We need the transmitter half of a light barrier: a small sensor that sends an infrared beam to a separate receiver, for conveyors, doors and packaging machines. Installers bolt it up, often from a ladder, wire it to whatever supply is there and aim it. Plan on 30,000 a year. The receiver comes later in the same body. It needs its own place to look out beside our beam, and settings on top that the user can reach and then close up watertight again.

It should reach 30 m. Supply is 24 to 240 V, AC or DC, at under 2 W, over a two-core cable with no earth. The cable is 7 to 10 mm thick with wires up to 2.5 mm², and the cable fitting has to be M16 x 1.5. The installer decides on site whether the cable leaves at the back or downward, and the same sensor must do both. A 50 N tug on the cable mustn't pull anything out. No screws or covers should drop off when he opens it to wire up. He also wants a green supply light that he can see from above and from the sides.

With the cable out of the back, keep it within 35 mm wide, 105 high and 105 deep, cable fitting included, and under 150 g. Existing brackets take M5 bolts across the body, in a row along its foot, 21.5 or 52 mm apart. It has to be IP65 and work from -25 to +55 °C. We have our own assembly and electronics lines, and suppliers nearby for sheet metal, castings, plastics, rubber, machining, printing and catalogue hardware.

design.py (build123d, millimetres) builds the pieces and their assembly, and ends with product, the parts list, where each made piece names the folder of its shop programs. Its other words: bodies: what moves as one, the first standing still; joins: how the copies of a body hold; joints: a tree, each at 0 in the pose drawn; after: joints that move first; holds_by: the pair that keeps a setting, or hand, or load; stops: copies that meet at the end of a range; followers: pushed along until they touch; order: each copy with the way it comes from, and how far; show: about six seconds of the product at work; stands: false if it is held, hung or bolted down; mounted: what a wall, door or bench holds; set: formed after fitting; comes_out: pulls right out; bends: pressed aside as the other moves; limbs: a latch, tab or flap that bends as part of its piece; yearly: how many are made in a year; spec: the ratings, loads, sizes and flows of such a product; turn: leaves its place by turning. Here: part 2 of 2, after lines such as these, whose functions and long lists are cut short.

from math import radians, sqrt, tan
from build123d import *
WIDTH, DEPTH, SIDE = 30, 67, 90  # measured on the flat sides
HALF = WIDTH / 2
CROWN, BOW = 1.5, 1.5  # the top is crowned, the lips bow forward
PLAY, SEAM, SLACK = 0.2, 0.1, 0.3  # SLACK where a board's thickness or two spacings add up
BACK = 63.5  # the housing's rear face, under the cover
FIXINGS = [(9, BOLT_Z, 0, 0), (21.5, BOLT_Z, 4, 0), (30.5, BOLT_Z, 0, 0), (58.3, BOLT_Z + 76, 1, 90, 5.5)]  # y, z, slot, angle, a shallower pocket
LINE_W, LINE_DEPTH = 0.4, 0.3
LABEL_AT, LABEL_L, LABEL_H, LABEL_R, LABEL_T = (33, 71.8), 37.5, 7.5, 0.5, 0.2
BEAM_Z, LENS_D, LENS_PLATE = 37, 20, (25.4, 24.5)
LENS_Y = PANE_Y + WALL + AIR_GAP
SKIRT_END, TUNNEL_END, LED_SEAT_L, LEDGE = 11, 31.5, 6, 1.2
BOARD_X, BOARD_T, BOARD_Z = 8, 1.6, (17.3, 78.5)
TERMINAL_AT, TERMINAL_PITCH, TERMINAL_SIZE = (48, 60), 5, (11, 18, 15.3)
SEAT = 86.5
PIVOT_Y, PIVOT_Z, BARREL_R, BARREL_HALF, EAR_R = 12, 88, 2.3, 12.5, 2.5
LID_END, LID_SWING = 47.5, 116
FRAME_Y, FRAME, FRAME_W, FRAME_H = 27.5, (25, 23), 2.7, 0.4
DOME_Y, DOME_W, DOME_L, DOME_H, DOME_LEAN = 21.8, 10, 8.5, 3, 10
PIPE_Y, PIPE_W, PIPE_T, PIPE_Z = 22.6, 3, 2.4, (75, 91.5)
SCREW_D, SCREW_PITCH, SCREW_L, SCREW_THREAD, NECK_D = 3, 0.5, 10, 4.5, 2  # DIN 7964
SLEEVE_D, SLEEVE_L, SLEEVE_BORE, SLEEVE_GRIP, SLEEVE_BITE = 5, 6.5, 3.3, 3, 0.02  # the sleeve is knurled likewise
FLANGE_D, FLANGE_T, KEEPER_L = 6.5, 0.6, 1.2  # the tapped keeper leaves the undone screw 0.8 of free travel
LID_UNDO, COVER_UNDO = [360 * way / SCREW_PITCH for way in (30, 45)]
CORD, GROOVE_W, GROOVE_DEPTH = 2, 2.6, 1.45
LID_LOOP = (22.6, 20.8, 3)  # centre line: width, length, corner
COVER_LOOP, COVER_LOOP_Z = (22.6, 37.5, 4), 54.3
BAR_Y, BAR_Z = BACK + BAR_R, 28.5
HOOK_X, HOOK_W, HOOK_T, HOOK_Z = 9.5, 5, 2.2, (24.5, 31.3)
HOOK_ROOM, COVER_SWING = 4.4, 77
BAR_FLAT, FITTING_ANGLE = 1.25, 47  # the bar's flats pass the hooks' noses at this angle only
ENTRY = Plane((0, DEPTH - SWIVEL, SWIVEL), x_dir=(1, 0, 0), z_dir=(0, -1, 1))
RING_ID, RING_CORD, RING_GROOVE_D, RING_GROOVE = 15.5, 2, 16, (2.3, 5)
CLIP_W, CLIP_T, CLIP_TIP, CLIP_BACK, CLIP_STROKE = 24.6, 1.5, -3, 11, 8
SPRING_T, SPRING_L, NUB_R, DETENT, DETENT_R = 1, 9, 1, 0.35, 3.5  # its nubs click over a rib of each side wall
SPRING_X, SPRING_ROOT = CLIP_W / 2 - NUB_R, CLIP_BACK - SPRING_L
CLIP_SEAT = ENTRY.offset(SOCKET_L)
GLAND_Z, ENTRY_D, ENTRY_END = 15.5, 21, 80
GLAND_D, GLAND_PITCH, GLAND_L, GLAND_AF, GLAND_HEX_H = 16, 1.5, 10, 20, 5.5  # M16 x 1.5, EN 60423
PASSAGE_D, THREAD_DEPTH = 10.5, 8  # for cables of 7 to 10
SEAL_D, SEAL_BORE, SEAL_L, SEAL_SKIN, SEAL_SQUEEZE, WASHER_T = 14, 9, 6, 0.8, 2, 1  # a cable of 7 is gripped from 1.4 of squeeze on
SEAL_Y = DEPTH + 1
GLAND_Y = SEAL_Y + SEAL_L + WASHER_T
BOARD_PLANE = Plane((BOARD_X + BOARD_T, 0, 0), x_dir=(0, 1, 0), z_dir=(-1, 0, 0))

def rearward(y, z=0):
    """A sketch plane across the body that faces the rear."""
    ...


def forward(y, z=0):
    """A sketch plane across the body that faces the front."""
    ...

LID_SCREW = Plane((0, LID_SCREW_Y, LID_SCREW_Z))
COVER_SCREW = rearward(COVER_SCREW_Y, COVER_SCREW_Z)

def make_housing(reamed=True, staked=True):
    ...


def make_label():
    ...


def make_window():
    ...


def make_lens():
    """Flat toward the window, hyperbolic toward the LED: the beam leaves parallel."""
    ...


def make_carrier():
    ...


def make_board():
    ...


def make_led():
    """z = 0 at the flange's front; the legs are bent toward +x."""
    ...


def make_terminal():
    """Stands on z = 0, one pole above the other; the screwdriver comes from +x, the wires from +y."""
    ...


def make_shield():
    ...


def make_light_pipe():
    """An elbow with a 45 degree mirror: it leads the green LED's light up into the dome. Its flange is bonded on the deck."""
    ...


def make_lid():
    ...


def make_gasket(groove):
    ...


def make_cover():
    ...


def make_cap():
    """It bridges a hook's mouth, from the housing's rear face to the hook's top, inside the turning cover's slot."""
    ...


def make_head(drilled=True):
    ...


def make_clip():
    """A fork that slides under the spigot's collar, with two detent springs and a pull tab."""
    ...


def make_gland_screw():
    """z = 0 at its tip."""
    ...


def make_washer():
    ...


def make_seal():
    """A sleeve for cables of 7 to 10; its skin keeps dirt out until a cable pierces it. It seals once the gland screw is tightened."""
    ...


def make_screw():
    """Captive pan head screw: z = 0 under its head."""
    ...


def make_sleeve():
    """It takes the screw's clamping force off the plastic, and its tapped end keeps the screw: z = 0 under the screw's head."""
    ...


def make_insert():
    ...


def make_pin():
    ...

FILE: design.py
def make_o_ring():
    with BuildPart() as ring:
        Torus((RING_ID + RING_CORD) / 2, RING_CORD / 2)
    return ring.part


if __name__ == "__main__":
    screw, sleeve, insert, pin, cap = make_screw(), make_sleeve(), make_insert(), make_pin(), make_cap()
    bed = GROOVE_DEPTH - CORD / 2
    assembly = Compound(children=[
        Location() * make_housing(),  # Housing-1
        Location(Plane((LINE_DEPTH - HALF, *LABEL_AT), x_dir=(0, -1, 0), z_dir=(-1, 0, 0))) * make_label(),  # Label-1
        Location() * make_window(),  # Window-1
        Location(rearward(LENS_Y, BEAM_Z)) * make_lens(),  # Lens-1
        Location() * make_carrier(),  # Optical carrier-1
        Location(BOARD_PLANE) * make_board(),  # Main board-1
        Location(forward(TUNNEL_END, BEAM_Z)) * make_led(),  # Infrared LED-1
        Location(BOARD_PLANE) * Location((TERMINAL_AT[0], -TERMINAL_AT[1], BOARD_T)) * make_terminal(),  # Terminal block-1
        Location() * make_shield(),  # Terminal shield-1
        Location(forward(PIPE_Y)) * make_light_pipe(),  # Light pipe-1
        Location() * make_lid(),  # Lid-1
        Location((0, FRAME_Y, SEAT + bed)) * make_gasket(LID_LOOP),  # Lid gasket-1
        *[Location(Plane((s * HALF, PIVOT_Y, PIVOT_Z), z_dir=(-s, 0, 0))) * pin for s in (-1, 1)],  # Hinge pin
        Location() * make_cover(),  # Terminal cover-1
        Location(rearward(BACK + bed, COVER_LOOP_Z)) * make_gasket(COVER_LOOP),  # Cover gasket-1
        *[Location((s * HOOK_X, 0, 0)) * cap for s in (-1, 1)],  # Hook cap
        *[Location(seat) * screw for seat in (LID_SCREW, COVER_SCREW)],  # Captive screw
        *[Location(seat) * sleeve for seat in (LID_SCREW, COVER_SCREW)],  # Screw sleeve
        *[Location(seat.offset(-SLEEVE_L)) * insert for seat in (LID_SCREW, COVER_SCREW)],  # Insert
        Location() * make_head(),  # Entry head-1
        Location(ENTRY.offset(sum(RING_GROOVE) / 2)) * make_o_ring(),  # O-ring-1
        Location(CLIP_SEAT) * make_clip(),  # Entry clip-1
        Location(rearward(SEAL_Y, GLAND_Z)) * make_seal(),  # Gland seal-1
        Location(rearward(SEAL_Y + SEAL_L, GLAND_Z)) * make_washer(),  # Thrust washer-1
        Location(rearward(GLAND_Y, GLAND_Z)) * make_gland_screw(),  # Gland screw-1
    ])

BLUE, PBT = "#4a4b8c plastic", "PBT-GF30 V0"
INWARD, UPHILL = list(ENTRY.z_dir), list(ENTRY.y_dir)
PULL = 12  # the entry head is out of its socket
OPEN = {"cover screw": COVER_UNDO, "cover": COVER_SWING}
DETENTS = (("left detent", -1), ("right detent", 1))
product = {
    "name": "Compact photoelectric sensor, through-beam transmitter",
    "yearly": 30000,
    "pieces": {
        "Housing": {"folder": "housing", "material": PBT, "finish": BLUE, "set": True},
        "Label": {"folder": "label", "material": "PET", "finish": "white plastic"},
        "Window": {"folder": "window", "material": "acrylic", "finish": "#d00008 clear"},
        "Lens": {"folder": "lens", "material": "acrylic", "finish": "clear"},
        "Optical carrier": {"folder": "carrier", "material": "PC V0", "finish": "black plastic"},
        "Main board": {"folder": "board", "material": "FR4", "finish": "green"},
        "Infrared LED": {"bought": "infrared LED 5 mm 940 nm 100 mA, 44 degree beam, legs bent", "finish": "clear", "material": "epoxy", "grams": 0.3},
        "Terminal block": {"bought": "PCB screw terminal block with side pins, Phoenix Contact MKDSO 2,5/2-L, 2 ways, pitch 5, 250 V 2.5 mm2", "finish": "green plastic", "material": "PA6", "grams": 5},
        "Terminal shield": {"folder": "shield", "material": "PC V0", "finish": "black plastic"},
        "Light pipe": {"folder": "light_pipe", "material": "PC", "finish": "clear"},
        "Lid": {"folder": "lid", "material": "PC", "finish": "clear"},
        "Lid gasket": {"folder": "lid_gasket", "material": "silicone", "finish": "#e8e4e8 rubber"},
        "Hinge pin": {"bought": "grooved pin 2x8, ISO 8741", "finish": "stainless steel", "material": "stainless steel", "grams": 0.2},
        "Terminal cover": {"folder": "cover", "material": PBT, "finish": BLUE},
        "Cover gasket": {"folder": "cover_gasket", "material": "silicone", "finish": "black rubber"},
        "Hook cap": {"folder": "hook_cap", "material": PBT, "finish": BLUE},
        "Captive screw": {"bought": "captive pan head screw M3x10 A2, DIN 7964", "finish": "stainless steel", "material": "stainless steel", "grams": 0.7,
                          "threads": [{"male": True, "d": SCREW_D, "pitch": SCREW_PITCH, "from": [0, 0, SCREW_THREAD - SCREW_L], "to": [0, 0, -SCREW_L]}]},
        "Screw sleeve": {"folder": "sleeve", "material": "brass C360", "finish": "brass",
                         "threads": [{"male": False, "d": SCREW_D, "pitch": SCREW_PITCH, "from": [0, 0, 0], "to": [0, 0, -KEEPER_L]}]},
        "Insert": {"bought": "INSERT M3x4"},
        "Entry head": {"folder": "entry_head", "material": PBT, "finish": BLUE,
                       "threads": [{"male": False, "d": GLAND_D, "pitch": GLAND_PITCH, "from": [0, ENTRY_END, GLAND_Z], "to": [0, ENTRY_END - THREAD_DEPTH, GLAND_Z]}]},
        "O-ring": {"bought": f"ORING {RING_ID}x{RING_CORD}"},
        "Entry clip": {"folder": "entry_clip", "material": "PA6-GF30 V0", "finish": "white plastic"},
        "Gland seal": {"folder": "gland_seal", "material": "rubber NBR", "finish": "black rubber"},
        "Thrust washer": {"folder": "thrust_washer", "material": "PA6", "finish": "black plastic"},
        "Gland screw": {"folder": "gland_screw", "material": "PA6-GF30", "finish": "black plastic",
                        "threads": [{"male": True, "d": GLAND_D, "pitch": GLAND_PITCH, "from": [0, 0, 0], "to": [0, 0, GLAND_L]}]},
    },
    "bodies": {"frame": ["Housing-1"], "lid": ["Lid-1", "Lid gasket-1", "Screw sleeve-1"], "lid screw": ["Captive screw-1"],
               "cover": ["Terminal cover-1", "Cover gasket-1", "Screw sleeve-2"], "cover screw": ["Captive screw-2"],
               "clip": ["Entry clip-1"], "entry": ["Entry head-1", "O-ring-1", "Gland seal-1"], "gland": ["Gland screw-1", "Thrust washer-1"]},
    # Inserts and sleeves are heat-set, and gaskets stretched into their grooves. The window's glue is elastic, on a primed rim;
    # lens, board and shield are bonded in the jig that aims the beam
    "joins": [["Housing-1", "Optical carrier-1", "stake"], ["Window-1", "Optical carrier-1", "snap"], ["Window-1", "Housing-1", "glue"],
              ["Lens-1", "Optical carrier-1", "glue"], ["Main board-1", "Optical carrier-1", "glue"], ["Terminal shield-1", "Main board-1", "glue"],
              ["Label-1", "Housing-1", "glue"], ["Light pipe-1", "Housing-1", "glue"],
              ["Hook cap-1", "Housing-1", "glue"], ["Hook cap-2", "Housing-1", "glue"],
              ["Infrared LED-1", "Main board-1", "solder"], ["Terminal block-1", "Main board-1", "solder"],
              ["Insert-1", "Housing-1", "press"], ["Insert-2", "Housing-1", "press"], ["Hinge pin-1", "Housing-1", "press"], ["Hinge pin-2", "Housing-1", "press"],
              ["Screw sleeve-1", "Lid-1", "press"], ["Screw sleeve-2", "Terminal cover-1", "press"],
              ["Lid gasket-1", "Lid-1", "press"], ["Cover gasket-1", "Terminal cover-1", "press"]],
    "joints": [
        {"name": "lid", "type": "hinge", "on": "frame", "moves": "lid", "at": [0, PIVOT_Y, PIVOT_Z], "axis": [1, 0, 0], "range": [0, LID_SWING], "after": {"lid screw": LID_UNDO}, "holds_by": "hand"},
        {"name": "lid screw", "type": "screw", "on": "frame", "moves": "lid screw", "at": list(LID_SCREW.origin), "axis": [0, 0, 1], "pitch": SCREW_PITCH, "range": [0, LID_UNDO], "comes_out": True},
        {"name": "cover", "type": "hinge", "on": "frame", "moves": "cover", "at": [0, BAR_Y, BAR_Z], "axis": [-1, 0, 0], "range": [0, COVER_SWING], "after": {"cover screw": COVER_UNDO}, "holds_by": "hand"},
        {"name": "cover screw", "type": "screw", "on": "frame", "moves": "cover screw", "at": list(COVER_SCREW.origin), "axis": [0, 1, 0], "pitch": SCREW_PITCH, "range": [0, COVER_UNDO], "comes_out": True},
        {"name": "clip", "type": "slide", "on": "frame", "moves": "clip", "at": list(CLIP_SEAT.origin), "axis": UPHILL, "range": [0, CLIP_STROKE], "after": OPEN, "holds_by": ["Entry clip-1", "Housing-1"]},
        {"name": "entry", "type": "turn-slide", "on": "frame", "moves": "entry", "at": list(ENTRY.origin), "axis": list(-ENTRY.z_dir), "range": {"slide": [0, PULL], "turn": [0, 180]},
         "after": {**OPEN, "clip": CLIP_STROKE, "entry.slide": PULL}, "comes_out": True, "holds_by": ["O-ring-1", "Housing-1"]},
        {"name": "gland", "type": "screw", "on": "entry", "moves": "gland", "at": [0, GLAND_Y, GLAND_Z], "axis": [0, -1, 0], "pitch": GLAND_PITCH, "range": [360 * (GLAND_Y - ENTRY_END - 1) / GLAND_PITCH, 360 * SEAL_SQUEEZE / GLAND_PITCH], "comes_out": True},
    ],
    # The open lid lies with its dome on the upper lip; the open cover leans on the gland screw
    "stops": [{"joint": "lid", "at": 0, "between": ["Lid-1", "Housing-1"]}, {"joint": "lid", "at": LID_SWING, "between": ["Lid-1", "Housing-1"]},
              {"joint": "cover", "at": 0, "between": ["Terminal cover-1", "Housing-1"]}, {"joint": "cover", "at": COVER_SWING, "between": ["Terminal cover-1", "Gland screw-1"]},
              {"joint": "clip", "at": 0, "between": ["Entry clip-1", "Entry head-1"]}, {"joint": "clip", "at": CLIP_STROKE, "between": ["Entry clip-1", "Housing-1"]}],
    "limbs": [{"name": name, "of": "Entry clip-1", "box": [[s * SPRING_X - NUB_R - PLAY, SPRING_ROOT, -1], [s * SPRING_X + NUB_R + PLAY, CLIP_BACK + 1, CLIP_T + 1]],
               "at": list(CLIP_SEAT.from_local_coords((s * SPRING_X, SPRING_ROOT, CLIP_T / 2))), "axis": list(ENTRY.z_dir * s), "range": [0, 3.5]} for name, s in DETENTS],
    "followers": [{"joint": name, "between": ["Entry clip-1", "Housing-1"], "toward": -1} for name, _ in DETENTS],
    "bends": [["Gland seal-1", "Thrust washer-1"]],
    "order": [
        {"put": ["Housing-1"]},
        {"put": ["Insert-1"], "from": [0, 0, 1], "travel": 15},
        {"put": ["Insert-2"], "from": [0, 1, 0], "travel": 10},
        {"group": "entry", "steps": [
            {"put": ["Entry head-1"]},
            {"put": ["O-ring-1"], "from": INWARD, "travel": 12},
            {"put": ["Gland seal-1"], "from": [0, 1, 0], "travel": 15},
            {"put": ["Thrust washer-1"], "from": [0, 1, 0], "travel": 15},
            {"put": ["Gland screw-1"], "from": [0, 1, 0], "travel": 15}]},
        {"put": ["@entry"], "from": [0, 1, -1], "travel": 25},
        {"put": ["Entry clip-1"], "path": [list(ENTRY.y_dir * CLIP_STROKE), [0, -3, 3], [0, -75, 0]]},
        {"group": "optics", "steps": [
            {"put": ["Main board-1"]},
            {"put": ["Infrared LED-1", "Terminal block-1"], "from": [-1, 0, 0], "travel": 10},
            {"put": ["Optical carrier-1"], "from": [0, -1, 0], "travel": 35},
            {"put": ["Terminal shield-1"], "from": [0, 1, 0], "travel": 30},
            {"put": ["Lens-1"], "from": [0, -1, 0], "travel": 10}]},
        {"put": ["@optics"], "from": [0, -1, 0], "travel": 70},
        {"put": ["Window-1"], "from": [0, -1, 0], "travel": 20},
        {"put": ["Light pipe-1"], "from": [0, 0, 1], "travel": 20},
        {"group": "lid", "steps": [
            {"put": ["Lid-1"]},
            {"put": ["Screw sleeve-1"], "from": [0, 0, 1], "travel": 10},
            {"put": ["Lid gasket-1"], "from": [0, 0, -1], "travel": 8}]},
        {"put": ["@lid"], "from": [0, 0, 1], "travel": 15},
        {"put": ["Hinge pin-1"], "from": [-1, 0, 0], "travel": 12},
        {"put": ["Hinge pin-2"], "from": [1, 0, 0], "travel": 12},
        {"put": ["Captive screw-1"], "from": [0, 0, 1], "travel": 15},
        {"group": "cover", "steps": [
            {"put": ["Terminal cover-1"]},
            {"put": ["Screw sleeve-2"], "from": [0, 1, 0], "travel": 10},
            {"put": ["Cover gasket-1"], "from": [0, -1, 0], "travel": 10}]},
        {"put": ["@cover"], "turn": {"at": [0, BAR_Y, BAR_Z], "axis": [-1, 0, 0], "angle": FITTING_ANGLE}, "path": [[0, 0, 5], [0, 20, 0]]},
        {"put": ["Captive screw-2"], "from": [0, 1, 0], "travel": 15},
        {"put": ["Hook cap-1", "Hook cap-2"], "from": [0, 1, 0.1], "travel": 10},
        {"put": ["Label-1"], "from": [-1, 0, 0], "travel": 5},
    ],
    "show": [{"light": True, "seconds": 1}, {"move": {"lid screw": LID_UNDO, "cover screw": COVER_UNDO}, "seconds": 0.8},
             {"move": {"lid": LID_SWING, "cover": COVER_SWING}, "seconds": 1}, {"move": {"clip": CLIP_STROKE}, "seconds": 0.3},
             {"move": {"entry.slide": PULL}, "seconds": 0.4}, {"move": {"entry.turn": 180}, "seconds": 0.9}, {"move": {"entry.slide": 0}, "seconds": 0.4},
             {"move": {"clip": 0}, "seconds": 0.3}, {"move": {"lid": 0, "cover": 0}, "seconds": 0.9}, {"move": {"lid screw": 0, "cover screw": 0}, "seconds": 0.6}],
    "stands": False,
    "mounted": ["Housing-1"],
    "spec": {"size": [WIDTH, BOW + GLAND_Y + GLAND_L + GLAND_HEX_H, SIDE + CROWN + DOME_H], "grams": 130, "volts": 240, "watts": 2, "ip": 65,  # upper ratings; it draws about 0.5 W
             "mates": [["Entry head-1", "M16x1.5", [0, ENTRY_END, GLAND_Z], [0, 1, 0]], ["Housing-1", f"holes {FIXINGS[2][0] - FIXINGS[0][0]}"]],
             "loads": [{"on": "Gland screw-1", "newtons": 50, "way": [0, 1, 0]}]},
}
